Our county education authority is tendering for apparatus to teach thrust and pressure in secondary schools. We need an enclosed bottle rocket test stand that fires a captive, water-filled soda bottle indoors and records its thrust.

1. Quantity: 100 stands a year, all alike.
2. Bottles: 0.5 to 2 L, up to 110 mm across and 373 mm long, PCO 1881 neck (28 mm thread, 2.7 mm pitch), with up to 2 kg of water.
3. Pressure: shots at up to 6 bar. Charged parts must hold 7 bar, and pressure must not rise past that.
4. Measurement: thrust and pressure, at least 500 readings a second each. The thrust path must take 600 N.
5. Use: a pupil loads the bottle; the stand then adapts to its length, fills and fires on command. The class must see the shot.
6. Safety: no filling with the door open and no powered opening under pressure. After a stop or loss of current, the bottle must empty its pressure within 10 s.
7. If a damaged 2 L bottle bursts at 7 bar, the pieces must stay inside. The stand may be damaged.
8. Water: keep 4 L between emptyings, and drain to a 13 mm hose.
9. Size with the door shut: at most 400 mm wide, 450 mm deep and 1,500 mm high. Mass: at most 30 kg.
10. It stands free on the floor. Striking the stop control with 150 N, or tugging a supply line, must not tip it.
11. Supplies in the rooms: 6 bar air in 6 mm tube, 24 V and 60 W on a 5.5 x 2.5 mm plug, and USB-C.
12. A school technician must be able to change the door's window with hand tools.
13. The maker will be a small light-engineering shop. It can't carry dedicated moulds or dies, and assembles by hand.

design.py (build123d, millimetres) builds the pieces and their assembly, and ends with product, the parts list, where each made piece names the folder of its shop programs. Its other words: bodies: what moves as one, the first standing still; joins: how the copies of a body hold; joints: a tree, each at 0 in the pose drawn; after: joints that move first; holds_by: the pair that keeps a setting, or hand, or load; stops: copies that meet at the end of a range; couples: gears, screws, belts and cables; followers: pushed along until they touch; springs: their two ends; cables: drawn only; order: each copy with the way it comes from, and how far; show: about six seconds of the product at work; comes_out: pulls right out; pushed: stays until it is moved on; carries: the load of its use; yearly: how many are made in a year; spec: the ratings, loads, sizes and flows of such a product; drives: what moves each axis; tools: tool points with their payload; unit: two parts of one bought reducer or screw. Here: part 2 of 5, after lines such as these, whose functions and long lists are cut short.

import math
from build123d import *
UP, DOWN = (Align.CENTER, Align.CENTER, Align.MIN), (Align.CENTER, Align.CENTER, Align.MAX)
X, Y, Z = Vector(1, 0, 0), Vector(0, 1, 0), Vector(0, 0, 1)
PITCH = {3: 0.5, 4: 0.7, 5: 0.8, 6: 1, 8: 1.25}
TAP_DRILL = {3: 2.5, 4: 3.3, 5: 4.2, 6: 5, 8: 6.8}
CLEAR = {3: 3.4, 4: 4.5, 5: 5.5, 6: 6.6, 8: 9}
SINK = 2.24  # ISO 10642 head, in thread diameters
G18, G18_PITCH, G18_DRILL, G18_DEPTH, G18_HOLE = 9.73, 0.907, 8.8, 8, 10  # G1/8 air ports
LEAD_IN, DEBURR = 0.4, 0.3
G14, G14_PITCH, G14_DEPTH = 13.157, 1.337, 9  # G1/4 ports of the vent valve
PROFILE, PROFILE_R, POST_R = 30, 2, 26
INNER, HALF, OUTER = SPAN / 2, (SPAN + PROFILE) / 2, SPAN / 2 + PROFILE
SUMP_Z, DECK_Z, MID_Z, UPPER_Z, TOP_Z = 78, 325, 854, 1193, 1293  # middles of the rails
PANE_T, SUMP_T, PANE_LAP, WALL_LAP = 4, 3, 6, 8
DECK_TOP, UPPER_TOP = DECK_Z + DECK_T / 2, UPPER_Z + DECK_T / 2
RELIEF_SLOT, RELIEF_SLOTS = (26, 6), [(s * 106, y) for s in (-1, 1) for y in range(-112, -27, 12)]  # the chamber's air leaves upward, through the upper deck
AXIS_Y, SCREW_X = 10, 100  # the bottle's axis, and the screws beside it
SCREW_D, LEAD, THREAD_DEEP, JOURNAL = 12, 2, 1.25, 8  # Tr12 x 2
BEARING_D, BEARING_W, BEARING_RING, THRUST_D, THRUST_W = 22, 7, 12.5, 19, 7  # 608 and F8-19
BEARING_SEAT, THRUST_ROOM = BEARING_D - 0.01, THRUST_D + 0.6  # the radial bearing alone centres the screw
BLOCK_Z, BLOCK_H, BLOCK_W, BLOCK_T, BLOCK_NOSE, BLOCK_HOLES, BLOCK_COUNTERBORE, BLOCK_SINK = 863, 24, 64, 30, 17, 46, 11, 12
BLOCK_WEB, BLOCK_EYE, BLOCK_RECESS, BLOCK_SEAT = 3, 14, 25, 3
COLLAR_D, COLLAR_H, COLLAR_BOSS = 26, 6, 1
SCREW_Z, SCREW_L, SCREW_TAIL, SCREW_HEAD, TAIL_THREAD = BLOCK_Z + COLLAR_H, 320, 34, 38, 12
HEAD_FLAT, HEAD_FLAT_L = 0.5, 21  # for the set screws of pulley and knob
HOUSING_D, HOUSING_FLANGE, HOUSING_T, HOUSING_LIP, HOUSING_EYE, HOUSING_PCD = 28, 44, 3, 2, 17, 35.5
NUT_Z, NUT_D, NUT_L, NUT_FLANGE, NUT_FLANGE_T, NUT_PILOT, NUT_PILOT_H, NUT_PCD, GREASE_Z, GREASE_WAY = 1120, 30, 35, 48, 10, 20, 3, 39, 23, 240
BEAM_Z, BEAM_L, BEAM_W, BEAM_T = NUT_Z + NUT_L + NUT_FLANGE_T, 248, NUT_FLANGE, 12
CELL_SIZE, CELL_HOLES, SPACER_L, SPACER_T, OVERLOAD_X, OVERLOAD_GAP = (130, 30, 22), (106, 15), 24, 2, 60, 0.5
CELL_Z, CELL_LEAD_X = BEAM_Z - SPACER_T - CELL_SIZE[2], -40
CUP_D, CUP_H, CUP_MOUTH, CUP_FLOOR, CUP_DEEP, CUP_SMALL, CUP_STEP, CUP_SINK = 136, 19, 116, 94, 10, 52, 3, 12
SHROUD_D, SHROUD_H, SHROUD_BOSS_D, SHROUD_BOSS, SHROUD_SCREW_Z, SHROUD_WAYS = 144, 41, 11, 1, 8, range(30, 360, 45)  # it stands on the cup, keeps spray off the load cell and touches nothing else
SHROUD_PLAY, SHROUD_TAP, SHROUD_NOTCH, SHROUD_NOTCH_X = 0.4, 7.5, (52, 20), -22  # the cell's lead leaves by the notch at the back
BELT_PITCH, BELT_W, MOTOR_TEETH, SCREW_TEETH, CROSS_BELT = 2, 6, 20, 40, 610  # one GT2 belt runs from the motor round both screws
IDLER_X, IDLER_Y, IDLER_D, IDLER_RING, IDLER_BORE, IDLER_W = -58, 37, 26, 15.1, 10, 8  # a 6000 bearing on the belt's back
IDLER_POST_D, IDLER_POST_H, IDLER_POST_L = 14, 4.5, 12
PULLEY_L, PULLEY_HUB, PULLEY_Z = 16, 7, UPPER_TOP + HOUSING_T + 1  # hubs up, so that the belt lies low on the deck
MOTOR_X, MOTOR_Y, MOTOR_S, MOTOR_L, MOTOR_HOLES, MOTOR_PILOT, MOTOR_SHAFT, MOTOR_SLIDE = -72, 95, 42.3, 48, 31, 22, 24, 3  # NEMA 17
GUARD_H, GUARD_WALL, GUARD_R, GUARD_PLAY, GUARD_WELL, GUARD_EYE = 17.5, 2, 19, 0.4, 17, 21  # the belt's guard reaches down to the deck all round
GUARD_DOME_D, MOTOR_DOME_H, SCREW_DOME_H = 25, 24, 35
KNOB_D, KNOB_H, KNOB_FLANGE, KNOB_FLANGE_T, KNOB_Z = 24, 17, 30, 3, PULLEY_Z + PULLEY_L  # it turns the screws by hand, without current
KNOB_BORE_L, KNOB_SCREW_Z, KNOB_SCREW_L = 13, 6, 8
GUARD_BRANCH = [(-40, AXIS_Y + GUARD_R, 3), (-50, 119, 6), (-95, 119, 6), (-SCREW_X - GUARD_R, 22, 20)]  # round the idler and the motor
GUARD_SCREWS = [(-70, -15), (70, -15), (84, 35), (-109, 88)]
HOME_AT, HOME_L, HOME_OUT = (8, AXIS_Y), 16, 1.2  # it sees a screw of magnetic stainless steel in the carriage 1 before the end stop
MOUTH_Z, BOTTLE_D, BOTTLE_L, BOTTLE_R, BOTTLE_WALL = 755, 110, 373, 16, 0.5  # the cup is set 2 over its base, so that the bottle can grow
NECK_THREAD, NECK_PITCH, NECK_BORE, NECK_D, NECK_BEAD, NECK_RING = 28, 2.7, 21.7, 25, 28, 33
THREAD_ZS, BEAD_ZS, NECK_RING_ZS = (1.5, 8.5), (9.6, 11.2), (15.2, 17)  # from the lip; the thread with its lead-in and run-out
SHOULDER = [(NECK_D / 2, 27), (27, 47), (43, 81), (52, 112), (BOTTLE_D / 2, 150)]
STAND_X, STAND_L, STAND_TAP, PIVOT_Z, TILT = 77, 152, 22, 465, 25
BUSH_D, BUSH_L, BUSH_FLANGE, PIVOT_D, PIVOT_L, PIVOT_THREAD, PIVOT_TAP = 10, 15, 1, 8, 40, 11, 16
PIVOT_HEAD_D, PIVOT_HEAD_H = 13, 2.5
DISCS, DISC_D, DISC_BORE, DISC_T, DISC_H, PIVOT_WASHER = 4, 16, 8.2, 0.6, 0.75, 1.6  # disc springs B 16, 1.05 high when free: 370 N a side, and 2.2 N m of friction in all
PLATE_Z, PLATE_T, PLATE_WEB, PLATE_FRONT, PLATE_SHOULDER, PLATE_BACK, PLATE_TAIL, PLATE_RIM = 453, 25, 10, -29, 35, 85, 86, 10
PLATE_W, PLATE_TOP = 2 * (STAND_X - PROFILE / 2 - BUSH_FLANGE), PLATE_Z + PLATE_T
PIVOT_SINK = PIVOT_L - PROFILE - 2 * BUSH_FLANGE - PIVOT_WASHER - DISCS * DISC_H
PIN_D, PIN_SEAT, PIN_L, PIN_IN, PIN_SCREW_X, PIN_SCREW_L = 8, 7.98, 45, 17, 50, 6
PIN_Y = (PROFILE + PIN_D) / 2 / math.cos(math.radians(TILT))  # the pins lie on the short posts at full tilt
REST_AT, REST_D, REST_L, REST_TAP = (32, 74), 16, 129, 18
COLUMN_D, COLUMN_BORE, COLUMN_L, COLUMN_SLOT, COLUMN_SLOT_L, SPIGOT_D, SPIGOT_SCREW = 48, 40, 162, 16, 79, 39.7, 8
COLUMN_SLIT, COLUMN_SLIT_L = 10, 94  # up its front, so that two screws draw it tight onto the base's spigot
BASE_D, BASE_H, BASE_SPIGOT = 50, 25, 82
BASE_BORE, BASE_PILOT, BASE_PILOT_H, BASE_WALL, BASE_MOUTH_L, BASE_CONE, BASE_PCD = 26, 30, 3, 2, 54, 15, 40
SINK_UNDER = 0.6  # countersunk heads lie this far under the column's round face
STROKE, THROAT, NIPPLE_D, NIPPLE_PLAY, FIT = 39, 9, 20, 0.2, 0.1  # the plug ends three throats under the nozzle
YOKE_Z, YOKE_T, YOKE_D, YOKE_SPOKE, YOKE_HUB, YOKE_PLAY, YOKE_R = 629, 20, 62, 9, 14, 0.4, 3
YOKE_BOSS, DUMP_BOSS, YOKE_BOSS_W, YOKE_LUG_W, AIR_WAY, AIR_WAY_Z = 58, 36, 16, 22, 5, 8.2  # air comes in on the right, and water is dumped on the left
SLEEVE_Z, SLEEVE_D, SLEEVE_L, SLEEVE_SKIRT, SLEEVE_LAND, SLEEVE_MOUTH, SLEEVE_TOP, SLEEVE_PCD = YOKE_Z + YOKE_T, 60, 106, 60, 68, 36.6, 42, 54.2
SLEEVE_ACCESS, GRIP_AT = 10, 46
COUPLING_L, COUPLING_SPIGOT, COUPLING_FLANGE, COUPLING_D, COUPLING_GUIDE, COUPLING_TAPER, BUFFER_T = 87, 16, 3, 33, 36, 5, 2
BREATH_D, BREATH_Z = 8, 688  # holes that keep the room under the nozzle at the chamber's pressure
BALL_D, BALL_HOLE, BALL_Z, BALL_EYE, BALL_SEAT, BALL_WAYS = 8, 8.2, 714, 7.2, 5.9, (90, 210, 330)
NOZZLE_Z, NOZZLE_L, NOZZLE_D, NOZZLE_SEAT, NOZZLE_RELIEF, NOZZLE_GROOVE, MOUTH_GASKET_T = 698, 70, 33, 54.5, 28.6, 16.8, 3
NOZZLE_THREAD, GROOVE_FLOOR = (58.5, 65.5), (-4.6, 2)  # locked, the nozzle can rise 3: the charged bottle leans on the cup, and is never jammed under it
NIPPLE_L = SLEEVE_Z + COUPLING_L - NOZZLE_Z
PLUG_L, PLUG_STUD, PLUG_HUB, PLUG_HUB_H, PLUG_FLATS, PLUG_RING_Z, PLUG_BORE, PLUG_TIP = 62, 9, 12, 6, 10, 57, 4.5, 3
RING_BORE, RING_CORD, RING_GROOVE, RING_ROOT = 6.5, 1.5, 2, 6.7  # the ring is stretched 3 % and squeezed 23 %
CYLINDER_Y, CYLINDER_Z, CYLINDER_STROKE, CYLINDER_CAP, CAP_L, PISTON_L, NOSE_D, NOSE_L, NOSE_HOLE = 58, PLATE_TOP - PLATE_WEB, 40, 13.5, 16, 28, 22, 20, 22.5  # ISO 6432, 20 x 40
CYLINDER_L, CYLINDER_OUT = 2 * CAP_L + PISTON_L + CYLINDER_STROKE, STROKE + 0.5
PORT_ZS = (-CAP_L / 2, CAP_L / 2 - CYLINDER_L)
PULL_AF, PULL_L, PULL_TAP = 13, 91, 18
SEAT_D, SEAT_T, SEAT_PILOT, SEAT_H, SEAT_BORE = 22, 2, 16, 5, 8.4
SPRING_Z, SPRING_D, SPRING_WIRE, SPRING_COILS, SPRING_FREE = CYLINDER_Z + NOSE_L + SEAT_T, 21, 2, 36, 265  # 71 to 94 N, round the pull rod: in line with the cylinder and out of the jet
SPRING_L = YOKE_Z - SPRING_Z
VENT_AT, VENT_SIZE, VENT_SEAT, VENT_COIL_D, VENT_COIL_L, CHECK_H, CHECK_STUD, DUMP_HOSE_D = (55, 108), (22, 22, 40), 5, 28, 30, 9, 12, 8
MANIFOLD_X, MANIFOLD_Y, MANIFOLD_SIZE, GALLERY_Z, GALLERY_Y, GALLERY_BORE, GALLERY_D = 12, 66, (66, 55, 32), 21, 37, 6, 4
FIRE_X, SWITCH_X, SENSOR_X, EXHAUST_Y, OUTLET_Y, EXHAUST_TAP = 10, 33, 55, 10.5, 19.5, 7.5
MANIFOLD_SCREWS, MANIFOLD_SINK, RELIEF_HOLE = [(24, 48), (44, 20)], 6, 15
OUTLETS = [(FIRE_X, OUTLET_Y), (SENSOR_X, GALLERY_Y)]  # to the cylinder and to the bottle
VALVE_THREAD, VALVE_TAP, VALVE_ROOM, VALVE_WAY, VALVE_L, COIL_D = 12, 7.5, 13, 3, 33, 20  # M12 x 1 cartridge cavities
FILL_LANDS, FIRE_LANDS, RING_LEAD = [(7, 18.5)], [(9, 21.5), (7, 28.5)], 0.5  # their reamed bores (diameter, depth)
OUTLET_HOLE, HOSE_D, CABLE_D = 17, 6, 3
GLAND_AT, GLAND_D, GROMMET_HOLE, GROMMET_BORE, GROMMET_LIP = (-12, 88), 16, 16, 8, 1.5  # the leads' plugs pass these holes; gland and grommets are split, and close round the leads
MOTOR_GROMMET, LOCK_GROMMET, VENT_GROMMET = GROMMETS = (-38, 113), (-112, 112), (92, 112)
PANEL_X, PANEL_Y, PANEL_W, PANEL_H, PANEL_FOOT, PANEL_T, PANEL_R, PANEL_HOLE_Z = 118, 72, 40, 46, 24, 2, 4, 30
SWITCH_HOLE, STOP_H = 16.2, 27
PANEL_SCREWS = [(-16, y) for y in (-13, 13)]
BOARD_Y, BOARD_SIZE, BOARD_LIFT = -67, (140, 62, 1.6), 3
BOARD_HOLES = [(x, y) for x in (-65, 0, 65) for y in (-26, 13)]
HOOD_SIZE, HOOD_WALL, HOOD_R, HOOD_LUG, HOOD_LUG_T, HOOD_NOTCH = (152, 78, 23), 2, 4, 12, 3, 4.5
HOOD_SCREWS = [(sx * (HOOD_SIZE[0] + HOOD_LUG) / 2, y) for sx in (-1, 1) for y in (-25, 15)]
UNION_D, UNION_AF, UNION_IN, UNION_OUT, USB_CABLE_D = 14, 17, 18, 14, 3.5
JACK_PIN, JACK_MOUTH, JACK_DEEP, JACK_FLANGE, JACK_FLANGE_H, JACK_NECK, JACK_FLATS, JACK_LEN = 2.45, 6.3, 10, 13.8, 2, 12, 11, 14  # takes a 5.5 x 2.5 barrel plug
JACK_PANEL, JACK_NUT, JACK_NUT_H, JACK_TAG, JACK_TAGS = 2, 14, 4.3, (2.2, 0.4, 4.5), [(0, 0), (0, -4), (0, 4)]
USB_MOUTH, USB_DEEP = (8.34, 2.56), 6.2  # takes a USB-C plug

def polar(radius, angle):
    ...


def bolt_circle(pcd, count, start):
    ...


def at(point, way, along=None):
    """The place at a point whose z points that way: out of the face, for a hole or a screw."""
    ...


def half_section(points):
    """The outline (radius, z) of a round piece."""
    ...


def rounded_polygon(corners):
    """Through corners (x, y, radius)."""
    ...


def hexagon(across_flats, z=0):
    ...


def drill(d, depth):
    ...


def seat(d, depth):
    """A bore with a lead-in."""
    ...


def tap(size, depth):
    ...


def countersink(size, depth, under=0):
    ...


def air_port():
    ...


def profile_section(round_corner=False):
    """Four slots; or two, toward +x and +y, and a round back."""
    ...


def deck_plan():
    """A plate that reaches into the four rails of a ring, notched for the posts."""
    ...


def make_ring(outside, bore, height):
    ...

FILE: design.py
# ---------------------------------------------------------------- Carriage

def make_lead_screw():
    """From its lower shoulder."""
    root, over = SCREW_D / 2 - THREAD_DEEP, SCREW_D / 2 + 0.2
    groove = sweep(half_section([(root, -0.33), (over, -0.72), (over, 0.72), (root, 0.33)]), Edge.make_helix(LEAD, LEAD, SCREW_D / 2), is_frenet=True)
    with BuildPart() as screw:
        Cylinder(SCREW_D / 2, SCREW_L, align=UP)
        with Locations(*[(0, 0, z) for z in range(-LEAD, SCREW_L + LEAD, LEAD)]):
            add(groove, mode=Mode.SUBTRACT)
        for start, end, way in ((0, -SCREW_TAIL, -1), (SCREW_L, SCREW_L + SCREW_HEAD, 1)):  # journals, with a lead-in for their bearings
            revolve(half_section([(0, start), (JOURNAL / 2, start), (JOURNAL / 2, end - way), (JOURNAL / 2 - 1, end), (0, end)]), Axis.Z)
        with Locations((0, JOURNAL / 2 - HEAD_FLAT, SCREW_L + SCREW_HEAD)):
            Box(JOURNAL, JOURNAL, HEAD_FLAT_L, align=(Align.CENTER, Align.MIN, Align.MAX), mode=Mode.SUBTRACT)
    return screw.part


KNOB_OUTSIDE = [(KNOB_D / 2 - 0.5, 0), (KNOB_D / 2, 0.5), (KNOB_D / 2, KNOB_H - KNOB_FLANGE_T), (KNOB_FLANGE / 2 - 0.5, KNOB_H - KNOB_FLANGE_T), (KNOB_FLANGE / 2, KNOB_H - KNOB_FLANGE_T + 0.5),
                (KNOB_FLANGE / 2, KNOB_H - 0.5), (KNOB_FLANGE / 2 - 0.5, KNOB_H)]


def make_hand_knob():
    with BuildPart() as knob:
        revolve(half_section([(0, 0), *KNOB_OUTSIDE, (0, KNOB_H)]), Axis.Z)
        with Locations(at((0, 0, 0), -Z)):
            drill(JOURNAL + FIT, KNOB_BORE_L)
        with Locations(at((0, KNOB_D / 2, KNOB_SCREW_Z), Y)):
            drill(4, KNOB_D / 2)
    return knob.part


NUT_SCREWS = bolt_circle(NUT_PCD, 4, 45)


def make_lead_nut():
    with BuildPart() as nut:
        Cylinder(NUT_D / 2, NUT_L, align=UP)
        with Locations((0, 0, NUT_L)):
            Cylinder(NUT_FLANGE / 2, NUT_FLANGE_T, align=UP)
            Cylinder(NUT_PILOT / 2 - 0.03, NUT_FLANGE_T + NUT_PILOT_H, align=UP)
        Hole(SCREW_D / 2)
        with Locations(*[(x, y, NUT_L + NUT_FLANGE_T) for x, y in NUT_SCREWS]):
            drill(CLEAR[4], NUT_FLANGE_T)
        with Locations(at((*polar(NUT_D / 2, GREASE_WAY), GREASE_Z), (*polar(1, GREASE_WAY), 0))):
            drill(8, 5)
            drill(2, NUT_D / 2)
    return nut.part


BLOCK_BACK, BLOCK_SCREW_Z, RECESS_DEEP = INNER - SCREW_X, MID_Z - BLOCK_Z, BLOCK_H - BEARING_W - BLOCK_WEB - BLOCK_SEAT
BLOCK_SCREWS = [(BLOCK_BACK - BLOCK_T, s * BLOCK_HOLES / 2, BLOCK_SCREW_Z) for s in (-1, 1)]


def block_plan():
    half = [(BLOCK_BACK, BLOCK_W / 2, 0), (BLOCK_BACK - BLOCK_T, BLOCK_W / 2, 0), (BLOCK_BACK - BLOCK_T, BLOCK_NOSE, 5.5), (-BLOCK_NOSE, BLOCK_NOSE, 6)]
    return rounded_polygon(half + [(x, -y, radius) for x, y, radius in reversed(half)])


def make_bearing_block():
    """Its top on z = 0, the screw at the origin, the rail at +x."""
    with BuildPart() as block:
        extrude(block_plan(), BLOCK_H, dir=-Z)
        seat(BEARING_SEAT, BEARING_W)
        Hole(BLOCK_EYE / 2)
        with Locations(at((0, 0, -BLOCK_H), -Z)):
            seat(BLOCK_RECESS, RECESS_DEEP)
        with Locations(at((0, 0, RECESS_DEEP - BLOCK_H), -Z)):
            seat(THRUST_ROOM, BLOCK_SEAT)
        with Locations(*[at((-BLOCK_NOSE, y, z), -X) for _, y, z in BLOCK_SCREWS]):
            drill(BLOCK_COUNTERBORE, BLOCK_NOSE + BLOCK_BACK - BLOCK_T + BLOCK_SINK)
            drill(CLEAR[6], BLOCK_NOSE + BLOCK_BACK)
    return block.part


COLLAR_OUTSIDE = [(BEARING_RING / 2 - 0.25, 0), (BEARING_RING / 2 - 0.25, COLLAR_BOSS), (COLLAR_D / 2, COLLAR_BOSS), (COLLAR_D / 2, COLLAR_H - 0.5), (COLLAR_D / 2 - 0.5, COLLAR_H)]


def make_stop_collar():
    with BuildPart() as collar:
        revolve(half_section([(0, 0), *COLLAR_OUTSIDE, (0, COLLAR_H)]), Axis.Z)
        Hole((JOURNAL + FIT) / 2)
    return collar.part


HOUSING_H, HOUSING_SCREWS = HOUSING_LIP + BEARING_W, bolt_circle(HOUSING_PCD, 3, 90)
HOUSING_OUTSIDE = [(HOUSING_D / 2 - 0.5, 0), (HOUSING_D / 2, 0.5), (HOUSING_D / 2, HOUSING_H - HOUSING_T), (HOUSING_FLANGE / 2, HOUSING_H - HOUSING_T), (HOUSING_FLANGE / 2, HOUSING_H)]
HOUSING_INSIDE = [(HOUSING_EYE / 2, 0), (HOUSING_EYE / 2, HOUSING_LIP), (BEARING_SEAT / 2, HOUSING_LIP), (BEARING_SEAT / 2, HOUSING_H - 0.4), (BEARING_SEAT / 2 + 0.4, HOUSING_H)]


def make_bearing_housing():
    with BuildPart() as housing:
        revolve(half_section(HOUSING_OUTSIDE + HOUSING_INSIDE[::-1]), Axis.Z)
        with Locations(*[(x, y, HOUSING_H) for x, y in HOUSING_SCREWS]):
            countersink(3, HOUSING_T)
    return housing.part


FIXED_END, FREE_END = ([(s * CELL_HOLES[0] / 2, t * CELL_HOLES[1] / 2) for t in (-1, 1)] for s in (-1, 1))
SCREW_AXES = [(s * SCREW_X, 0) for s in (-1, 1)]
BEAM_TAPS = [(x + u, v) for x, _ in SCREW_AXES for u, v in NUT_SCREWS]


def carriage_plan():
    with BuildSketch() as plan:
        SlotOverall(BEAM_L, BEAM_W)
    return plan.sketch


def make_carriage_plate():
    with BuildPart() as plate:
        extrude(carriage_plan(), BEAM_T)
        with Locations(*[at((x, y, 0), -Z) for x, y in SCREW_AXES]):
            seat(NUT_PILOT, BEAM_T)
        with Locations(*BEAM_TAPS):
            Hole(2)
        with Locations((OVERLOAD_X, 0)):
            Hole(3)
        with Locations(*[(x, y, BEAM_T) for x, y in FIXED_END]):
            countersink(6, BEAM_T)
        with Locations((HOME_AT[0], 0, BEAM_T)):
            drill(5, BEAM_T)
            Cone(0, 5 * SINK / 2, 5 * SINK / 2, align=DOWN, mode=Mode.SUBTRACT)
    return plate.part


def make_load_cell():
    with BuildPart() as cell:
        Box(*CELL_SIZE, align=UP)
        with BuildSketch(Plane.XZ):
            with Locations((0, CELL_SIZE[2] / 2)):
                Rectangle(36, 9)
                with GridLocations(36, 0, 2, 1):
                    Circle(8.5)
        extrude(amount=CELL_SIZE[1], both=True, mode=Mode.SUBTRACT)
        with Locations(*FIXED_END, *FREE_END):
            Hole(3)
        with Locations(at((CELL_LEAD_X, CELL_SIZE[1] / 2, CELL_SIZE[2] / 2), Y)):
            Cylinder(4, 6, align=UP)
    return cell.part


def make_cell_spacer():
    with BuildPart() as spacer:
        with BuildSketch():
            RectangleRounded(SPACER_L, CELL_SIZE[1], 2)
            with GridLocations(0, CELL_HOLES[1], 1, 2):
                Circle(CLEAR[6] / 2, mode=Mode.SUBTRACT)
        extrude(amount=SPACER_T)
    return spacer.part


CUP_OUTSIDE = [(CUP_D / 2 - 1, 0), (CUP_D / 2, 1), (CUP_D / 2, CUP_H - 1), (CUP_D / 2 - 1, CUP_H)]
CUP_INSIDE = [(CUP_MOUTH / 2, 0), (CUP_FLOOR / 2, CUP_DEEP), (CUP_SMALL / 2 + 2 * CUP_STEP, CUP_DEEP), (CUP_SMALL / 2, CUP_DEEP + CUP_STEP), (0, CUP_DEEP + CUP_STEP)]


def round_the_cup(radius):
    """The places of the shroud's screws."""
    return [at((*polar(radius, a), SHROUD_SCREW_Z), (*polar(1, a), 0)) for a in SHROUD_WAYS]


def make_cup():
    """The wide cone centres a 2 L bottle, the narrow one a 0.5 L."""
    with BuildPart() as cup:
        revolve(half_section([*CUP_OUTSIDE, (0, CUP_H), *CUP_INSIDE[::-1]]), Axis.Z)
        with Locations(*[at((x, y, 0), -Z) for x, y in FREE_END]):
            drill(CUP_SINK, CUP_DEEP + CUP_STEP)
            drill(CLEAR[6], CUP_H)
        with Locations(*round_the_cup(CUP_D / 2)):
            tap(4, SHROUD_TAP)
    return cup.part


def make_shroud():
    bore, seat_r = CUP_D + SHROUD_PLAY, SHROUD_D / 2 + SHROUD_BOSS
    with BuildPart() as shroud:
        Cylinder(SHROUD_D / 2, SHROUD_H, align=UP)
        chamfer(shroud.edges().filter_by(GeomType.CIRCLE), 1)
        with Locations(*round_the_cup(seat_r)):
            Cylinder(SHROUD_BOSS_D / 2, 2 * SHROUD_BOSS, align=DOWN)
            drill(CLEAR[4], seat_r - CUP_D / 2 + 1)
        Hole(bore / 2)
        with BuildSketch(Plane.XZ):
            with Locations((SHROUD_NOTCH_X, SHROUD_H)):
                RectangleRounded(SHROUD_NOTCH[0], 2 * SHROUD_NOTCH[1], 5)
        extrude(amount=-SHROUD_D, mode=Mode.SUBTRACT)
    return shroud.part


def make_motor_body():
    with BuildPart() as motor:
        Box(MOTOR_S, MOTOR_S, MOTOR_L, align=DOWN)
        chamfer(motor.edges().filter_by(Axis.Z), 4.5)
        with Locations((0, 0, 2)):
            Cylinder(MOTOR_PILOT / 2, 2, align=DOWN)
            drill(5.1, 9)
        with GridLocations(MOTOR_HOLES, MOTOR_HOLES, 2, 2):
            drill(3, 4.5)
        with Locations((MOTOR_S / 2, 0, 6 - MOTOR_L)):
            Box(6, 10, 7)
    return motor.part


def make_motor_shaft():
    with BuildPart() as shaft:
        with Locations((0, 0, MOTOR_SHAFT)):
            Cylinder(2.5, MOTOR_SHAFT + 7, align=DOWN)
            with Locations((0, 3, 0)):
                Box(5, 2, 15, align=DOWN, mode=Mode.SUBTRACT)
    return shaft.part


def pitch_radius(teeth):
    return teeth * BELT_PITCH / (2 * math.pi)


BELT_LAND, BELT_BACK, BELT_TOOTH = 0.25, 0.78, 0.75


def make_pulley(teeth, bore, hub, flange, screw):
    tip = pitch_radius(teeth) - BELT_LAND
    with BuildPart() as pulley:
        with BuildSketch(Plane.XY.offset(PULLEY_HUB)):
            Circle(tip)
            with PolarLocations(tip, teeth):
                SlotOverall(2 * BELT_TOOTH + 0.1, 1.25, mode=Mode.SUBTRACT)
        extrude(amount=PULLEY_L - PULLEY_HUB)
        Cylinder(hub / 2, PULLEY_HUB, align=UP)
        with Locations((0, 0, PULLEY_HUB), (0, 0, PULLEY_L - 1)):
            Cylinder(flange / 2, 1, align=UP)
        Hole(bore / 2)
        with Locations(at((0, hub / 2, PULLEY_HUB / 2), Y)):
            drill(screw, hub / 2)
    return pulley.part


def make_belt(wheels):
    """Anticlockwise round wheels (x, y, pitch radius); the radius of one on its back is negative."""
    normals = [math.degrees(math.atan2(y2 - y1, x2 - x1) - math.acos((r1 - r2) / math.hypot(x2 - x1, y2 - y1))) for (x1, y1, r1), (x2, y2, r2) in zip(wheels, wheels[1:] + wheels[:1])]
    with BuildPart() as belt:
        for out, mode in ((BELT_BACK, Mode.ADD), (-BELT_LAND, Mode.SUBTRACT)):
            touches = [[Vector(x, y) + Vector(*polar(r + out, a)) for a in (normals[k - 1], normals[k])] for k, (x, y, r) in enumerate(wheels)]
            with BuildSketch():
                with BuildLine():
                    for k, (on, off) in enumerate(touches):
                        run = Line(touches[k - 1][1], on)
                        TangentArc(on, off, tangent=run % 1)
                make_face()
            extrude(amount=BELT_W / 2, both=True, mode=mode)
    return belt.part


def make_cross_belt():
    return make_belt([*[(x, AXIS_Y, pitch_radius(SCREW_TEETH)) for x, _ in SCREW_AXES], (IDLER_X, IDLER_Y, -IDLER_D / 2 - BELT_BACK), (MOTOR_X, MOTOR_Y, pitch_radius(MOTOR_TEETH))])


IDLER_POST = [(IDLER_POST_D / 2, 0), (IDLER_POST_D / 2, IDLER_POST_H), (IDLER_BORE / 2 + 0.005, IDLER_POST_H), (IDLER_BORE / 2 + 0.005, IDLER_POST_L - LEAD_IN), (IDLER_BORE / 2 - LEAD_IN, IDLER_POST_L)]


def make_idler_post():
    with BuildPart() as post:
        revolve(half_section([(0, 0), *IDLER_POST, (0, IDLER_POST_L)]), Axis.Z)
        Hole(CLEAR[4] / 2)
    return post.part


def guard_plan(inset=0):
    end, front, back = SCREW_X + GUARD_R, AXIS_Y - GUARD_R, AXIS_Y + GUARD_R
    with BuildSketch() as plan:
        add(rounded_polygon([(-end, front, GUARD_R - 1), (end, front, GUARD_R - 1), (end, back, GUARD_R - 1), *GUARD_BRANCH]))
        if inset:
            offset(amount=-inset)
    return plan.sketch


def make_belt_guard():
    """Stands on the deck over belt, pulleys and idler, with a dome over the right screw's and the motor's hub; the left hub passes through it to the knob. The home switch has a well of its own, and all leads pass over the top."""
    screws = shifted(SCREW_AXES, 0, AXIS_Y)
    domes = [(screws[1], SCREW_DOME_H), ((MOTOR_X, MOTOR_Y), MOTOR_DOME_H)]
    with BuildPart() as guard:
        extrude(guard_plan(), GUARD_H)
        chamfer(guard.edges().group_by(Axis.Z)[-1], 1)
        with BuildSketch():
            with Locations(*GUARD_SCREWS):
                RectangleRounded(HOOD_LUG + 4, HOOD_LUG + 2, 1)
                Circle(CLEAR[3] / 2, mode=Mode.SUBTRACT)
        extrude(amount=HOOD_LUG_T)
        for point, height in domes:
            with Locations(point):
                Cylinder(GUARD_DOME_D / 2, height, align=UP)
        with Locations(screws[0]):
            Hole(GUARD_EYE / 2)
        extrude(guard_plan(GUARD_WALL), GUARD_H - GUARD_WALL, mode=Mode.SUBTRACT)
        for point, height in domes:
            with Locations(point):
                Cylinder(GUARD_DOME_D / 2 - GUARD_WALL, height - GUARD_WALL, align=UP, mode=Mode.SUBTRACT)
        with Locations(*screws):  # its ends sit over the bearing housings
            Cylinder(HOUSING_FLANGE / 2 + GUARD_PLAY, HOUSING_T + GUARD_PLAY, align=UP, mode=Mode.SUBTRACT)
        with Locations(HOME_AT):
            Cylinder(GUARD_WELL / 2 + GUARD_WALL, GUARD_H, align=UP)
            Hole(GUARD_WELL / 2)
    return guard.part


def make_home_switch():
    with BuildPart() as switch:
        Cylinder(4, HOME_L, align=UP)
    return switch.part


# ---------------------------------------------------------------- Swinging fixture

def make_short_post():
    with BuildPart() as post:
        extrude(profile_section(), STAND_L)
        with Locations(at((0, 0, 0), -Z)):
            drill(8, STAND_TAP)
        with Locations(at((PROFILE / 2, 0, PIVOT_Z - DECK_TOP), X)):
            drill(BUSH_D, PROFILE)
    return post.part


def make_bush():
    with BuildPart() as bush:
        Cylinder(7.5, BUSH_FLANGE, align=UP)
        Cylinder(BUSH_D / 2, BUSH_L - BUSH_FLANGE, align=DOWN)
        Hole(PIVOT_D / 2 + 0.03)
    return bush.part


def make_pivot_screw():
    """A shoulder screw with a low head, from its shoulder's end."""
    with BuildPart() as screw:
        Cylinder(3, PIVOT_THREAD, align=DOWN)
        Cylinder(PIVOT_D / 2 - 0.01, PIVOT_L, align=UP)
        with Locations((0, 0, PIVOT_L)):
            Cylinder(PIVOT_HEAD_D / 2, PIVOT_HEAD_H, align=UP)
        chamfer(screw.edges().sort_by(Axis.Z)[-1], 1)
        extrude(hexagon(4, PIVOT_L + PIVOT_HEAD_H), -3.3, mode=Mode.SUBTRACT)
    return screw.part


def make_disc_springs():
    """In series, as fitted; the outer rims are at the stack's ends."""
    cone = DISC_H - DISC_T
    with BuildPart() as stack:
        for k in range(DISCS):
            outer, inner = (k * DISC_H + rise for rise in ((cone, 0) if k % 2 else (0, cone)))
            revolve(half_section([(DISC_BORE / 2, inner), (DISC_BORE / 2 + 0.3, inner), (DISC_D / 2 - 0.3, outer), (DISC_D / 2, outer),
                                  (DISC_D / 2, outer + DISC_T), (DISC_D / 2 - 0.3, outer + DISC_T), (DISC_BORE / 2 + 0.3, inner + DISC_T), (DISC_BORE / 2, inner + DISC_T)]), Axis.Z)
    return stack.part


def make_rest_post():
    with BuildPart() as post:
        Cylinder(REST_D / 2, REST_L, align=UP)
        with Locations(at((0, 0, 0), -Z), (0, 0, REST_L)):
            tap(6, REST_TAP)
    return post.part


BASE_SCREWS = bolt_circle(BASE_PCD, 4, 45)
PLATE_PLAN = [(-PLATE_W / 2, PLATE_FRONT, 0), (PLATE_W / 2, PLATE_FRONT, 0), (PLATE_W / 2, PLATE_SHOULDER + 20, 6), (PLATE_TAIL / 2, PLATE_BACK, 6), (-PLATE_TAIL / 2, PLATE_BACK, 6), (-PLATE_W / 2, PLATE_SHOULDER + 20, 6)]
PLATE_POCKET_R = 8


def plate_pocket():
    """Open toward the back."""
    half = [(PLATE_TAIL / 2, PLATE_FRONT + PLATE_RIM, PLATE_POCKET_R), (PLATE_TAIL / 2, PLATE_SHOULDER, 0), (PLATE_W / 2 + 12, PLATE_SHOULDER, PLATE_POCKET_R), (PLATE_W / 2 + 12, PLATE_BACK + 4, PLATE_POCKET_R)]
    return rounded_polygon(half + [(-x, y, radius) for x, y, radius in reversed(half)])


def make_fixture_plate():
    """Its top on z = 0, the pivot under y = 0. Rims at the front and sides take the pivots and pins."""
    pivot = PIVOT_Z - PLATE_TOP
    with BuildPart() as plate:
        extrude(rounded_polygon(PLATE_PLAN), PLATE_T, dir=-Z)
        extrude(Pos(0, 0, -PLATE_WEB) * plate_pocket(), PLATE_T - PLATE_WEB, dir=-Z, mode=Mode.SUBTRACT)
        with Locations((0, AXIS_Y)):
            seat(BASE_PILOT, PLATE_WEB)
            with Locations(*BASE_SCREWS):
                drill(CLEAR[5], PLATE_WEB)
        with Locations((0, CYLINDER_Y)):
            drill(NOSE_HOLE, PLATE_WEB)
        for s in (-1, 1):
            with Locations(at((s * PLATE_W / 2, 0, pivot), s * X)):
                drill(PIVOT_D + FIT, PIVOT_SINK)
                tap(6, PIVOT_TAP)
            with Locations(at((s * PLATE_W / 2, -PIN_Y, pivot), s * X)):
                seat(PIN_SEAT, PIN_IN + 1)
                drill(PIN_D - 0.2, PIN_IN + 2)
            with Locations(at((s * PIN_SCREW_X, PLATE_FRONT, pivot), -Y)):  # a screw locks each pin
                drill(5, PIN_SCREW_L)
    return plate.part


BASE_TOP = BASE_H + BASE_SPIGOT
BASE_OUTSIDE = [(BASE_PILOT / 2 - 0.55, -BASE_PILOT_H), (BASE_PILOT / 2 - 0.05, 0.5 - BASE_PILOT_H), (BASE_PILOT / 2 - 0.05, 0), (BASE_D / 2, 0), (BASE_D / 2, BASE_H - 1), (BASE_D / 2 - 1, BASE_H),
                (SPIGOT_D / 2, BASE_H), (SPIGOT_D / 2, BASE_TOP - 0.8), (SPIGOT_D / 2 - 0.8, BASE_TOP)]
BASE_INSIDE = [(SPIGOT_D / 2 - BASE_WALL, BASE_TOP), (SPIGOT_D / 2 - BASE_WALL, BASE_TOP - BASE_MOUTH_L), (BASE_BORE / 2, BASE_TOP - BASE_MOUTH_L - BASE_CONE), (BASE_BORE / 2, -BASE_PILOT_H)]  # a cone gathers the jet
BASE_TAP = 12

def make_column_base():
    with BuildPart() as base:
        revolve(half_section(BASE_OUTSIDE + BASE_INSIDE), Axis.Z)
        with Locations(*[at((x, y, 0), -Z) for x, y in BASE_SCREWS]):
            tap(5, BASE_TAP)
        with Locations(at((SPIGOT_D / 2, 0, BASE_H + SPIGOT_SCREW), X)):
            drill(4, SPIGOT_D)
    return base.part


COLUMN_SCREWS = [(s * way, z) for way, z in ((X, SPIGOT_SCREW), (Y, COLUMN_L - SPIGOT_SCREW)) for s in (-1, 1)]


def column_slot():
    """The yoke runs in it."""
    with BuildSketch(Plane.YZ) as slot:
        with Locations((0, COLUMN_L - COLUMN_SLOT_L)):
            RectangleRounded(COLUMN_SLOT, COLUMN_SLOT_L + 12, 6, align=(Align.CENTER, Align.MIN))
    return slot.sketch


def column_slit():
    with BuildSketch(Plane.XZ) as slit:
        with Locations((0, (COLUMN_SLIT_L - COLUMN_SLIT) / 2)):
            SlotOverall(COLUMN_SLIT_L + COLUMN_SLIT, COLUMN_SLIT, rotation=90)
    return slit.sketch


def make_column():
    with BuildPart() as column:
        Cylinder(COLUMN_D / 2, COLUMN_L, align=UP)
        Hole(COLUMN_BORE / 2)
        extrude(column_slot(), COLUMN_D, both=True, mode=Mode.SUBTRACT)
        extrude(column_slit(), COLUMN_D, mode=Mode.SUBTRACT)
        with Locations(*[at(way * COLUMN_D / 2 + Z * z, way) for way, z in COLUMN_SCREWS]):
            countersink(4, COLUMN_D / 2, SINK_UNDER)
    return column.part


# ---------------------------------------------------------------- Release

COUPLING_OUTSIDE = [(SPIGOT_D / 2 - 0.8, 0), (SPIGOT_D / 2, 0.8), (SPIGOT_D / 2, COUPLING_SPIGOT), (COLUMN_D / 2 - 0.5, COUPLING_SPIGOT), (COLUMN_D / 2 - 0.5, COUPLING_SPIGOT + COUPLING_FLANGE),
                    (COUPLING_D / 2, COUPLING_SPIGOT + COUPLING_FLANGE), (COUPLING_D / 2, COUPLING_L - 0.8), (COUPLING_D / 2 - 0.8, COUPLING_L)]
GUIDE_R = (NIPPLE_D + NIPPLE_PLAY) / 2
COUPLING_INSIDE = [(BASE_BORE / 2, 0), (BASE_BORE / 2, COUPLING_L - COUPLING_GUIDE), (GUIDE_R, COUPLING_L - COUPLING_GUIDE), (GUIDE_R, COUPLING_L - COUPLING_TAPER), (GUIDE_R + 1.5, COUPLING_L)]
BREATH_WAYS = [a + 60 for a in BALL_WAYS]


def make_coupling():
    with BuildPart() as coupling:
        revolve(half_section(COUPLING_OUTSIDE + COUPLING_INSIDE[::-1]), Axis.Z)
        with Locations(at((0, SPIGOT_D / 2, COUPLING_SPIGOT - SPIGOT_SCREW), Y)):
            drill(4, SPIGOT_D)
        with Locations(*[at((*polar(COUPLING_D / 2, a), BALL_Z - SLEEVE_Z), (*polar(1, a), 0)) for a in BALL_WAYS]):
            drill(BALL_HOLE, BALL_SEAT)
            drill(BALL_EYE, COUPLING_D / 2)  # too narrow for the ball to fall in
        with Locations(*[at((*polar(COUPLING_D / 2, a), BREATH_Z - SLEEVE_Z), (*polar(1, a), 0)) for a in BREATH_WAYS]):
            drill(BREATH_D, COUPLING_D / 2)
    return coupling.part


SLEEVE_OUTSIDE = [(SLEEVE_D / 2 - LEAD_IN, 0), (SLEEVE_D / 2, LEAD_IN), (SLEEVE_D / 2, SLEEVE_SKIRT + 4), (SLEEVE_TOP / 2, SLEEVE_SKIRT + 4 + (SLEEVE_D - SLEEVE_TOP) / 2), (SLEEVE_TOP / 2, SLEEVE_L - 1), (SLEEVE_TOP / 2 - 1, SLEEVE_L)]
SLEEVE_INSIDE = [((COLUMN_D + YOKE_PLAY) / 2, 0), ((COLUMN_D + YOKE_PLAY) / 2, SLEEVE_SKIRT), ((COUPLING_D + FIT) / 2 + 0.5, SLEEVE_SKIRT), ((COUPLING_D + FIT) / 2, SLEEVE_SKIRT + 0.5),
                 ((COUPLING_D + FIT) / 2, SLEEVE_LAND), (SLEEVE_MOUTH / 2, SLEEVE_LAND + 3), (SLEEVE_MOUTH / 2, SLEEVE_L)]
SLEEVE_SCREWS, SLEEVE_TAP = bolt_circle(SLEEVE_PCD, 4, 45), 11


def make_sleeve():
    with BuildPart() as sleeve:
        revolve(half_section(SLEEVE_OUTSIDE + SLEEVE_INSIDE[::-1]), Axis.Z)
        with Locations(*[at((x, y, 0), -Z) for x, y in SLEEVE_SCREWS]):
            tap(3, SLEEVE_TAP)
        with Locations(at((0, SLEEVE_D / 2, COUPLING_SPIGOT - SPIGOT_SCREW), Y)):
            drill(SLEEVE_ACCESS, SLEEVE_D)
        with Locations(at((SLEEVE_D / 2, 0, GRIP_AT), X)):
            drill(4, SLEEVE_D)
    return sleeve.part


def make_grip_screw():
    with BuildPart() as screw:
        Cylinder(5.5, 8, align=UP)
        chamfer(screw.edges().sort_by(Axis.Z)[-1], 1)
        Cylinder(2, 5, align=DOWN)
    return screw.part


YOKE_LUG, YOKE_FILLET, YOKE_TAP, YOKE_HOLE = CYLINDER_Y - AXIS_Y, 6, 12, 15


def yoke_plan():
    with BuildSketch() as plan:
        Circle(YOKE_D / 2)
        with Locations((-DUMP_BOSS, 0)):
            Rectangle(DUMP_BOSS + YOKE_BOSS, YOKE_BOSS_W, align=(Align.MIN, Align.CENTER))
        SlotCenterPoint((0, YOKE_LUG / 2), (0, YOKE_LUG), YOKE_LUG_W)
        fillet([v for v in plan.vertices() if abs(math.hypot(v.X, v.Y) - YOKE_D / 2) < 0.01], YOKE_FILLET)
    return plan.sketch


def yoke_windows():
    with BuildSketch() as windows:
        Circle((COLUMN_D + YOKE_PLAY) / 2)
        Rectangle(YOKE_D, YOKE_SPOKE, mode=Mode.SUBTRACT)
        Circle(YOKE_HUB / 2, mode=Mode.SUBTRACT)
        fillet([v for v in windows.vertices() if abs(abs(v.Y) - YOKE_SPOKE / 2) < 0.01], YOKE_R)
    return windows.sketch


def make_yoke():
    with BuildPart() as yoke:
        extrude(yoke_plan(), YOKE_T)
        extrude(yoke_windows(), YOKE_T, mode=Mode.SUBTRACT)
        with Locations(*SLEEVE_SCREWS):
            Hole(CLEAR[3] / 2)
        with Locations((0, YOKE_LUG)):
            Hole(CLEAR[6] / 2)
        with Locations((0, 0, YOKE_T)):
            drill(8, YOKE_TAP)
            drill(TAP_DRILL[8], YOKE_HOLE)
        with Locations(at((YOKE_BOSS, 0, YOKE_T / 2), X), at((-DUMP_BOSS, 0, YOKE_T / 2), -X)):
            air_port()
        with Locations(at((YOKE_BOSS, 0, AIR_WAY_Z), X)):  # from port to port, under the plug's stud
            drill(AIR_WAY, YOKE_BOSS + DUMP_BOSS)
    return yoke.part


PLUG_R = (THROAT - FIT) / 2
PLUG_OUTSIDE = [(3.2, -PLUG_STUD), (4, 0.8 - PLUG_STUD), (4, -2), (3.2, -2), (3.2, 0), (PLUG_HUB / 2, 0), (PLUG_HUB / 2, PLUG_HUB_H), (PLUG_R, PLUG_HUB_H + 2), (PLUG_R, PLUG_RING_Z - RING_GROOVE / 2),
                (RING_ROOT / 2, PLUG_RING_Z - RING_GROOVE / 2), (RING_ROOT / 2, PLUG_RING_Z + RING_GROOVE / 2), (PLUG_R, PLUG_RING_Z + RING_GROOVE / 2), (PLUG_R, PLUG_L - PLUG_TIP), (PLUG_BORE / 2 + 0.8, PLUG_L)]


def make_plug():
    with BuildPart() as plug:
        revolve(half_section([(0, -PLUG_STUD), *PLUG_OUTSIDE, (0, PLUG_L)]), Axis.Z)
        Hole(PLUG_BORE / 2)
        with Locations(*[(0, s * PLUG_FLATS, 0) for s in (-1, 1)]):
            Box(PLUG_HUB, PLUG_FLATS, PLUG_HUB_H + 2, align=UP, mode=Mode.SUBTRACT)
    return plug.part


GROOVE_LOW, GROOVE_HIGH = (BALL_Z - NOZZLE_Z + z for z in GROOVE_FLOOR)
GROOVE_DEEP = (NIPPLE_D - NOZZLE_GROOVE) / 2
NOZZLE_OUTSIDE = [(NIPPLE_D / 2 - 2, 0), (NIPPLE_D / 2, 4), (NIPPLE_D / 2, GROOVE_LOW - GROOVE_DEEP), (NOZZLE_GROOVE / 2, GROOVE_LOW), (NOZZLE_GROOVE / 2, GROOVE_HIGH), (NIPPLE_D / 2, GROOVE_HIGH + GROOVE_DEEP),
                  (NIPPLE_D / 2, NIPPLE_L), (NOZZLE_D / 2, NIPPLE_L), (NOZZLE_D / 2, NOZZLE_L - 0.5), (NOZZLE_D / 2 - 0.5, NOZZLE_L)]
NOZZLE_INSIDE = [(THROAT / 2 + 0.6, 0), (THROAT / 2, 1.6), (THROAT / 2, 28), (NECK_BORE / 2, 50), (NECK_BORE / 2, NOZZLE_SEAT), (NOZZLE_RELIEF / 2, NOZZLE_SEAT), (NOZZLE_RELIEF / 2, NOZZLE_THREAD[0]),
                 *[(NECK_THREAD / 2, z) for z in NOZZLE_THREAD], (NOZZLE_RELIEF / 2, NOZZLE_THREAD[1]), (NOZZLE_RELIEF / 2, NOZZLE_L)]  # takes the PCO 1881 neck: its thread, and its tamper bead in the counterbore
KNURL_ZS = (NIPPLE_L + 2, NOZZLE_SEAT)


def make_nozzle():
    """Its body is knurled, for wet fingers."""
    with BuildPart() as nozzle:
        revolve(half_section(NOZZLE_OUTSIDE + NOZZLE_INSIDE[::-1]), Axis.Z)
    return nozzle.part


MOUTH_GASKET_D, BUFFER_D = NECK_THREAD, COLUMN_D - 4


def make_mouth_gasket():
    return make_ring(MOUTH_GASKET_D, NECK_BORE, MOUTH_GASKET_T)


def make_buffer():
    return make_ring(BUFFER_D, COUPLING_D - 1, BUFFER_T)


def make_spring():
    return make_ring(SPRING_D, SPRING_D - 2 * SPRING_WIRE, SPRING_L)


SEAT_OUTSIDE = [(SEAT_D / 2, 0), (SEAT_D / 2, SEAT_T), (SEAT_PILOT / 2, SEAT_T), (SEAT_PILOT / 2, SEAT_H - 0.5), (SEAT_PILOT / 2 - 0.5, SEAT_H)]


def make_spring_seat():
    with BuildPart() as spring_seat:
        revolve(half_section([(0, 0), *SEAT_OUTSIDE, (0, SEAT_H)]), Axis.Z)
        Hole(SEAT_BORE / 2)
    return spring_seat.part


def make_pull_rod():
    with BuildPart() as rod:
        extrude(hexagon(PULL_AF), PULL_L)
        with Locations(at((0, 0, 0), -Z)):
            tap(8, PULL_TAP)
        with Locations((0, 0, PULL_L)):
            tap(6, PULL_TAP)
    return rod.part


def make_bottle():
    """Stands on its mouth."""
    r, base = BOTTLE_D / 2, BOTTLE_L - BOTTLE_R  # its base lies in the cup
    with BuildPart() as bottle:
        with BuildSketch(Plane.XZ):
            with BuildLine():
                ribs = [point for d, (low, high) in ((NECK_THREAD, THREAD_ZS), (NECK_BEAD, BEAD_ZS), (NECK_RING, NECK_RING_ZS))
                        for point in ((NECK_D / 2, low - 0.3), (d / 2, low), (d / 2, high), (NECK_D / 2, high + 0.3))]
                Polyline((NECK_BORE / 2, SHOULDER[0][1]), (NECK_BORE / 2, 0), (NECK_D / 2, 0), *ribs, SHOULDER[0])
                for wall, start in ((0, SHOULDER[0]), (BOTTLE_WALL, (NECK_BORE / 2, SHOULDER[0][1]))):
                    Spline(start, *[(x - wall, z + wall / 2) for x, z in SHOULDER[1:-1]], (r - wall, SHOULDER[-1][1]), tangents=((0.5, 1), (0, 1)))
                    Line((r - wall, SHOULDER[-1][1]), (r - wall, base))
                    TangentArc((r - wall, base), (r - BOTTLE_R, BOTTLE_L - wall), tangent=(0, 1))
                    Polyline((r - BOTTLE_R, BOTTLE_L - wall), (32, BOTTLE_L - wall), (15, BOTTLE_L - 8 - wall), (0, BOTTLE_L - 8 - wall))
                Line((0, BOTTLE_L - 8), (0, BOTTLE_L - 8 - BOTTLE_WALL))
            make_face()
        revolve(axis=Axis.Z)
    return bottle.part


def make_cylinder_body():
    """From the shoulder behind its nose, ports toward +y."""
    with BuildPart() as body:
        revolve(half_section([(4.1, NOSE_L), (NOSE_D / 2, NOSE_L), (NOSE_D / 2, 0), (CYLINDER_CAP, 0), (CYLINDER_CAP, -CAP_L), (10.65, -CAP_L), (10.65, CAP_L - CYLINDER_L), (CYLINDER_CAP, CAP_L - CYLINDER_L),
                              (CYLINDER_CAP, -CYLINDER_L), (0, -CYLINDER_L), (0, CAP_L - CYLINDER_L), (10, CAP_L - CYLINDER_L), (10, -CAP_L), (4.1, -CAP_L)]), Axis.Z)
        with Locations((0, 0, -CYLINDER_L)):
            Box(16, 22, 11, align=DOWN)
        with Locations(at((0, 0, -CYLINDER_L - 11), X)):
            Cylinder(11, 16)
            Cylinder(4, 16, mode=Mode.SUBTRACT)
        with Locations(*[at((0, CYLINDER_CAP, z), Y) for z in PORT_ZS]):
            drill(G18, 7)
    return body.part


def make_cylinder_rod():
    """Drawn in."""
    back = CAP_L - CYLINDER_L
    with BuildPart() as rod:
        revolve(half_section([(0, back), (9.9, back), (9.9, back + PISTON_L), (4, back + PISTON_L), (4, 43.3), (3.3, 44), (0, 44)]), Axis.Z)
    return rod.part


# ---------------------------------------------------------------- Air and electrics

def make_fitting(stud=G18, tube=HOSE_D, across_flats=13):
    """Straight push-in fitting."""
    r = tube / 2
    with BuildPart() as fitting:
        extrude(hexagon(across_flats), 5)
        revolve(half_section([(0, -6), (stud / 2 - 0.5, -6), (stud / 2, -5.5), (stud / 2, 0), (r + 2.9, 0), (r + 2.9, 16.5), (r + 1, 16.5), (r + 1, 17.6), (r + 2, 17.6), (r + 2, 19), (0, 19)]), Axis.Z)
        Hole(r - 0.75)
        with Locations((0, 0, 19)):
            drill(tube + 0.2, 17)
    return fitting.part


ELBOW_H, ELBOW_REACH = 13, 20
NEEDLE_D, NEEDLE_OUT, NEEDLE_NUT, NEEDLE_NUT_H, NEEDLE_SLOT = 4, 8, 7, 2.5, (0.8, 1.2)  # the throttle at the cylinder's port


def make_elbow(tube=HOSE_D):
    """Push-in elbow G1/8; the tube comes from +x."""
    with BuildPart() as elbow:
        Cylinder(G18 / 2, 6, align=DOWN)
        extrude(hexagon(14), 5)
        Cylinder(tube / 2 + 2.5, ELBOW_H + tube / 2 + 3, align=UP)
        with Locations(at((ELBOW_REACH, 0, ELBOW_H), X)):
            Cylinder(tube / 2 + 2, ELBOW_REACH, align=DOWN)
            drill(tube + 0.2, 15)
            drill(tube - 2, ELBOW_REACH)
        with Locations((0, 0, ELBOW_H + tube / 2 - 0.5)):
            drill(tube - 1.5, ELBOW_H + tube + 3)
    return elbow.part


def make_throttle_elbow():
    """A needle in the elbow's head throttles the air both ways; a nut locks it."""
    head = make_elbow().bounding_box().max.Z
    with BuildPart() as elbow:
        add(make_elbow())
        extrude(hexagon(NEEDLE_NUT, head), NEEDLE_NUT_H)
        with Locations((0, 0, head + NEEDLE_OUT)):
            Cylinder(NEEDLE_D / 2, NEEDLE_OUT, align=DOWN)
            Box(NEEDLE_NUT, *NEEDLE_SLOT, align=DOWN, mode=Mode.SUBTRACT)
    return elbow.part


def make_silencer(stud, stud_l, across_flats):
    """A cap of sintered bronze on a hollow stud."""
    with BuildPart() as silencer:
        Cylinder(stud / 2, stud_l, align=DOWN)
        extrude(hexagon(across_flats), 3)
        Cone(across_flats / 2 - 0.5, across_flats / 2 - 1.5, 10, align=UP)
        with Locations((0, 0, 8)):
            drill(0.6 * stud, 8 + stud_l)
    return silencer.part


def make_port_unit(hexagon_af, d, length):
    """A relief valve, pressure switch or sensor on a G1/8 stud."""
    with BuildPart() as unit:
        Cylinder(G18 / 2, 6, align=DOWN)
        extrude(hexagon(hexagon_af), 5)
        Cylinder(d / 2, length, align=UP)
        chamfer(unit.edges().sort_by(Axis.Z)[-1], 1)
        with Locations(at((0, 0, -6), -Z)):
            drill(4, 8)
    return unit.part


def make_valve(lands, ports):
    """Cartridge valve without current: its nose is shut, and its side ports are open to each other. It carries an O-ring in each of the cavity's lands."""
    stem, nose = lands[-1][0], lands[-1][1] - 0.5
    with BuildPart() as valve:
        revolve(half_section([(0, -nose), (stem / 2, -nose), (stem / 2, -6), (VALVE_THREAD / 2, -6), (VALVE_THREAD / 2, 0), (7, 0), (7, 5), (COIL_D / 2, 5), (COIL_D / 2, VALVE_L - 3),
                              (5, VALVE_L - 3), (5, VALVE_L), (0, VALVE_L)]), Axis.Z)
        extrude(hexagon(15), 5)
        for d, _ in lands[:-1]:  # the land between exhaust and outlet
            with Locations((0, 0, -VALVE_ROOM - 1.5)):
                Cylinder(d / 2, 2.5, align=DOWN)
        with Locations(at((0, 0, -nose), -Z)):
            drill(VALVE_WAY, 4)
        with Locations((0, 0, 2 - ports[0])):
            drill(VALVE_WAY + 0.5, ports[-1] - ports[0] + 4)
        with Locations(*[at((stem, 0, -z), X) for z in ports]):
            drill(VALVE_WAY, 2 * stem)
    return valve.part


def cavity_mouths(lands):
    """(diameter, depth) of each edge that an O-ring passes; each land's drill goes 1 deeper than its reamer."""
    return list(zip([VALVE_THREAD, *[d for d, _ in lands]], [0, VALVE_ROOM, *[depth + 1 for _, depth in lands]]))


def valve_cavity(lands):
    drill(VALVE_THREAD, VALVE_TAP)
    drill(VALVE_THREAD - 1, VALVE_ROOM)
    for d, depth in lands:
        drill(d, depth)
        drill(d - 0.2, depth + 1)
    for d, depth in cavity_mouths(lands):  # lead-in cones of 30 degrees
        with Locations((0, 0, -depth)):
            Cone(d / 2, d / 2 + RING_LEAD, RING_LEAD / math.tan(math.radians(30)), align=DOWN, mode=Mode.SUBTRACT)


def make_manifold():
    """Supply comes in at the back and feeds the fill valve's ring and the fire valve's nose. The long gallery joins fill valve, pressure switch, sensor, relief valve and bottle.
    The fire valve's middle ring leads down to the cylinder, and its outer ring up to the silencer."""
    length, width, height = MANIFOLD_SIZE
    with BuildPart() as block:
        Box(*MANIFOLD_SIZE, align=Align.MIN)
        with Locations(at((0, GALLERY_Y, GALLERY_Z), -X)):
            valve_cavity(FILL_LANDS)
            drill(GALLERY_BORE, SENSOR_X - 1)
        with Locations(at((FIRE_X, 0, GALLERY_Z), -Y)):
            valve_cavity(FIRE_LANDS)
        with Locations(at((FIRE_X, width, GALLERY_Z), Y)):
            air_port()
            drill(GALLERY_D, width - FIRE_LANDS[-1][1])
        with Locations(*[at((x, 0, GALLERY_Z), -Y) for x in (SWITCH_X, SENSOR_X)]):
            air_port()
            drill(GALLERY_D, GALLERY_Y)
        with Locations((FIRE_X, EXHAUST_Y, height)):
            drill(5, EXHAUST_TAP)
        with Locations((SENSOR_X, GALLERY_Y, height)):
            air_port()
            drill(G18_DRILL, RELIEF_HOLE)
        with Locations(*[at((x, y, 0), -Z) for x, y in OUTLETS]):
            air_port()
            drill(GALLERY_D, GALLERY_Z)
        with Locations(*[(x, y, height) for x, y in MANIFOLD_SCREWS]):
            drill(8, MANIFOLD_SINK)
            drill(CLEAR[4], height)
    return block.part


def make_vent_valve():
    """Stands on its outlet, with its coil toward -x. Without current it is open."""
    wide, _, high = VENT_SIZE
    with BuildPart() as valve:
        Box(*VENT_SIZE, align=UP)
        with Locations(at((-wide / 2, 0, high / 2), -X)):
            Cylinder(VENT_COIL_D / 2, VENT_COIL_L, align=UP)
            Cylinder(6, VENT_COIL_L + 3, align=UP)
        Hole(VENT_SEAT / 2)
        with Locations(at((0, 0, 0), -Z), (0, 0, high)):
            drill(G14, G14_DEPTH)
    return valve.part


def make_check_valve():
    """Stands on the deck, with its outlet through it."""
    with BuildPart() as valve:
        extrude(hexagon(19), CHECK_H)
        Cylinder(G14 / 2, CHECK_H + G14_DEPTH - 1, align=UP)
        Cylinder(G14 / 2, CHECK_STUD, align=DOWN)
        Hole(3.5)
    return valve.part


def shifted(points, x, y):
    return [(x + u, y + v) for u, v in points]


MOTOR_SCREWS = [(MOTOR_X + s * MOTOR_HOLES / 2, MOTOR_Y + t * MOTOR_HOLES / 2) for s in (-1, 1) for t in (-1, 1)]
DECK_HOUSING_SCREWS = [p for x, _ in SCREW_AXES for p in shifted(HOUSING_SCREWS, x, AXIS_Y)]
UPPER_HOLES = [*[(p, HOUSING_D + 0.3) for p in shifted(SCREW_AXES, 0, AXIS_Y)], *[(p, OUTLET_HOLE) for p in shifted(OUTLETS, MANIFOLD_X, MANIFOLD_Y)], *[(p, GROMMET_HOLE) for p in GROMMETS]]
UPPER_SLOTS = [((MOTOR_X, MOTOR_Y), MOTOR_PILOT + 0.4), *[(p, CLEAR[3]) for p in MOTOR_SCREWS]]  # they tension the belt
UPPER_TAPS = [(3, PITCH[3], GUARD_SCREWS + DECK_HOUSING_SCREWS + shifted(BOARD_HOLES + HOOD_SCREWS, 0, BOARD_Y)),
              (4, PITCH[4], [(IDLER_X, IDLER_Y)] + shifted(MANIFOLD_SCREWS, MANIFOLD_X, MANIFOLD_Y) + shifted(PANEL_SCREWS, PANEL_X, PANEL_Y)), (8, 1, [HOME_AT]), (GLAND_D, 1.5, [GLAND_AT])]


def make_upper_deck():
    with BuildPart() as deck:
        with BuildSketch():
            add(deck_plan())
            for point, d in UPPER_HOLES + [(p, size) for size, _, points in UPPER_TAPS for p in points]:
                with Locations(point):
                    Circle(d / 2, mode=Mode.SUBTRACT)
            for point, d in UPPER_SLOTS:
                with Locations(point):
                    SlotCenterToCenter(MOTOR_SLIDE, d, rotation=90, mode=Mode.SUBTRACT)
            with Locations(*RELIEF_SLOTS):
                SlotOverall(*RELIEF_SLOT, mode=Mode.SUBTRACT)
        extrude(amount=PANE_T)
    return deck.part


def make_switch_panel():
    """Its face on x = 0, its foot toward -x."""
    with BuildPart() as panel:
        with BuildSketch(Plane.XZ) as side:
            Polygon((0, 0), (0, PANEL_H), (-PANEL_T, PANEL_H), (-PANEL_T, PANEL_T), (-PANEL_FOOT, PANEL_T), (-PANEL_FOOT, 0), align=None)
            fillet(side.vertices().sort_by_distance((0, 0, 0))[0], 2 * PANEL_T)
            fillet(side.vertices().sort_by_distance((-PANEL_T, PANEL_T, 0))[0], PANEL_T)
        extrude(amount=PANEL_W / 2, both=True)
        fillet([e for e in panel.edges().filter_by(Axis.X) if e.center().Z > PANEL_H - 1], PANEL_R)
        with Locations(at((0, 0, PANEL_HOLE_Z), X)):
            drill(SWITCH_HOLE, PANEL_T)
        with Locations(*[(x, y, PANEL_T) for x, y in PANEL_SCREWS]):
            drill(CLEAR[4], PANEL_T)
    return panel.part


def make_panel_unit(neck, collar, collar_h, deep, tags):
    """A switch or socket that goes through the panel from the front, with two solder tags."""
    with BuildPart() as unit:
        Cylinder(collar / 2, collar_h, align=UP)
        Cylinder(neck / 2, 10, align=DOWN)
        Cylinder(neck / 2 - 1, deep, align=DOWN)
        with Locations((0, -neck / 5, -deep), (0, neck / 5, -deep)):
            Box(2.8, 0.5, tags, align=DOWN)
    return unit.part


def make_stop_button():
    with BuildPart() as button:
        add(make_panel_unit(16, 20, 5, 24, 6))
        revolve(half_section([(0, 5), (6, 5), (6, 13), (14, 13), (15, 14), (15, 22), (11, STOP_H - 1), (0, STOP_H)]), Axis.Z)
    return button.part


def make_jog_button():
    with BuildPart() as button:
        add(make_panel_unit(16, 18, 2, 24, 6))
        Cylinder(6, 2.5, align=UP)
    return button.part


def make_key_switch():
    with BuildPart() as switch:
        add(make_panel_unit(16, 19, 4, 24, 6))
        Box(2, 7, 12, align=UP)
        with Locations(at((0, 0, 18), X)):
            Cylinder(8, 2)
    return switch.part


def make_jack_body():
    with BuildPart() as body:
        Cylinder(JACK_NECK / 2, JACK_LEN, align=DOWN)
        Box(JACK_NECK, JACK_FLATS, 2 * JACK_LEN, mode=Mode.INTERSECT)  # two flats keep it from turning
        Cylinder(JACK_FLANGE / 2, JACK_FLANGE_H, align=UP)
        chamfer(body.edges().group_by(Axis.Z)[-1], 0.5)
        with Locations((0, 0, JACK_FLANGE_H)):
            Cylinder(JACK_MOUTH / 2, JACK_DEEP, align=DOWN, mode=Mode.SUBTRACT)
    return body.part


def make_jack_metal():
    wide, thick, long = JACK_TAG
    with BuildPart() as metal:
        with Locations((0, 0, JACK_FLANGE_H - JACK_DEEP)):
            Cylinder(JACK_PIN / 2, JACK_DEEP - 1, align=UP)
        fillet(metal.edges().group_by(Axis.Z)[-1], 0.3 * JACK_PIN)
        for x, y in JACK_TAGS:
            with Locations((x, y, -JACK_LEN - long / 2)):
                Box(wide, thick, long)
            with Locations(Location((x, y, -JACK_LEN - 0.65 * long), (90, 0, 0))):
                Cylinder(0.28 * wide, 2, mode=Mode.SUBTRACT)  # wire eye
    return metal.part


def make_jack_nut():
    with BuildPart() as nut:
        with BuildSketch(Plane.XY.offset(-JACK_PANEL)):
            RegularPolygon(JACK_NUT / 2, 6, major_radius=False, rotation=30)
            Circle(JACK_NECK / 2 + 0.02, mode=Mode.SUBTRACT)
        extrude(amount=-JACK_NUT_H)
    return nut.part


def make_usb_socket():
    with BuildPart() as socket:
        Cylinder(JACK_NECK / 2, JACK_LEN, align=DOWN)
        Cylinder(JACK_FLANGE / 2, JACK_FLANGE_H, align=UP)
        chamfer(socket.edges().group_by(Axis.Z)[-1], 0.5)
        with BuildSketch(Plane.XY.offset(JACK_FLANGE_H)):
            SlotOverall(*USB_MOUTH, rotation=90)
        extrude(amount=-USB_DEEP, mode=Mode.SUBTRACT)
    return socket.part


def make_air_inlet():
    """Push-in bulkhead union, from its shoulder."""
    with BuildPart() as union:
        extrude(hexagon(UNION_AF), 4)
        Cylinder(UNION_D / 2, UNION_IN - 4, align=DOWN)
        with Locations((0, 0, UNION_OUT)):
            Cylinder(HOSE_D / 2 + 2.5, UNION_OUT + UNION_IN, align=DOWN)
        Hole(HOSE_D / 2 - 1)
        with Locations((0, 0, UNION_OUT), at((0, 0, -UNION_IN), -Z)):
            drill(HOSE_D + 0.2, UNION_OUT)
    return union.part
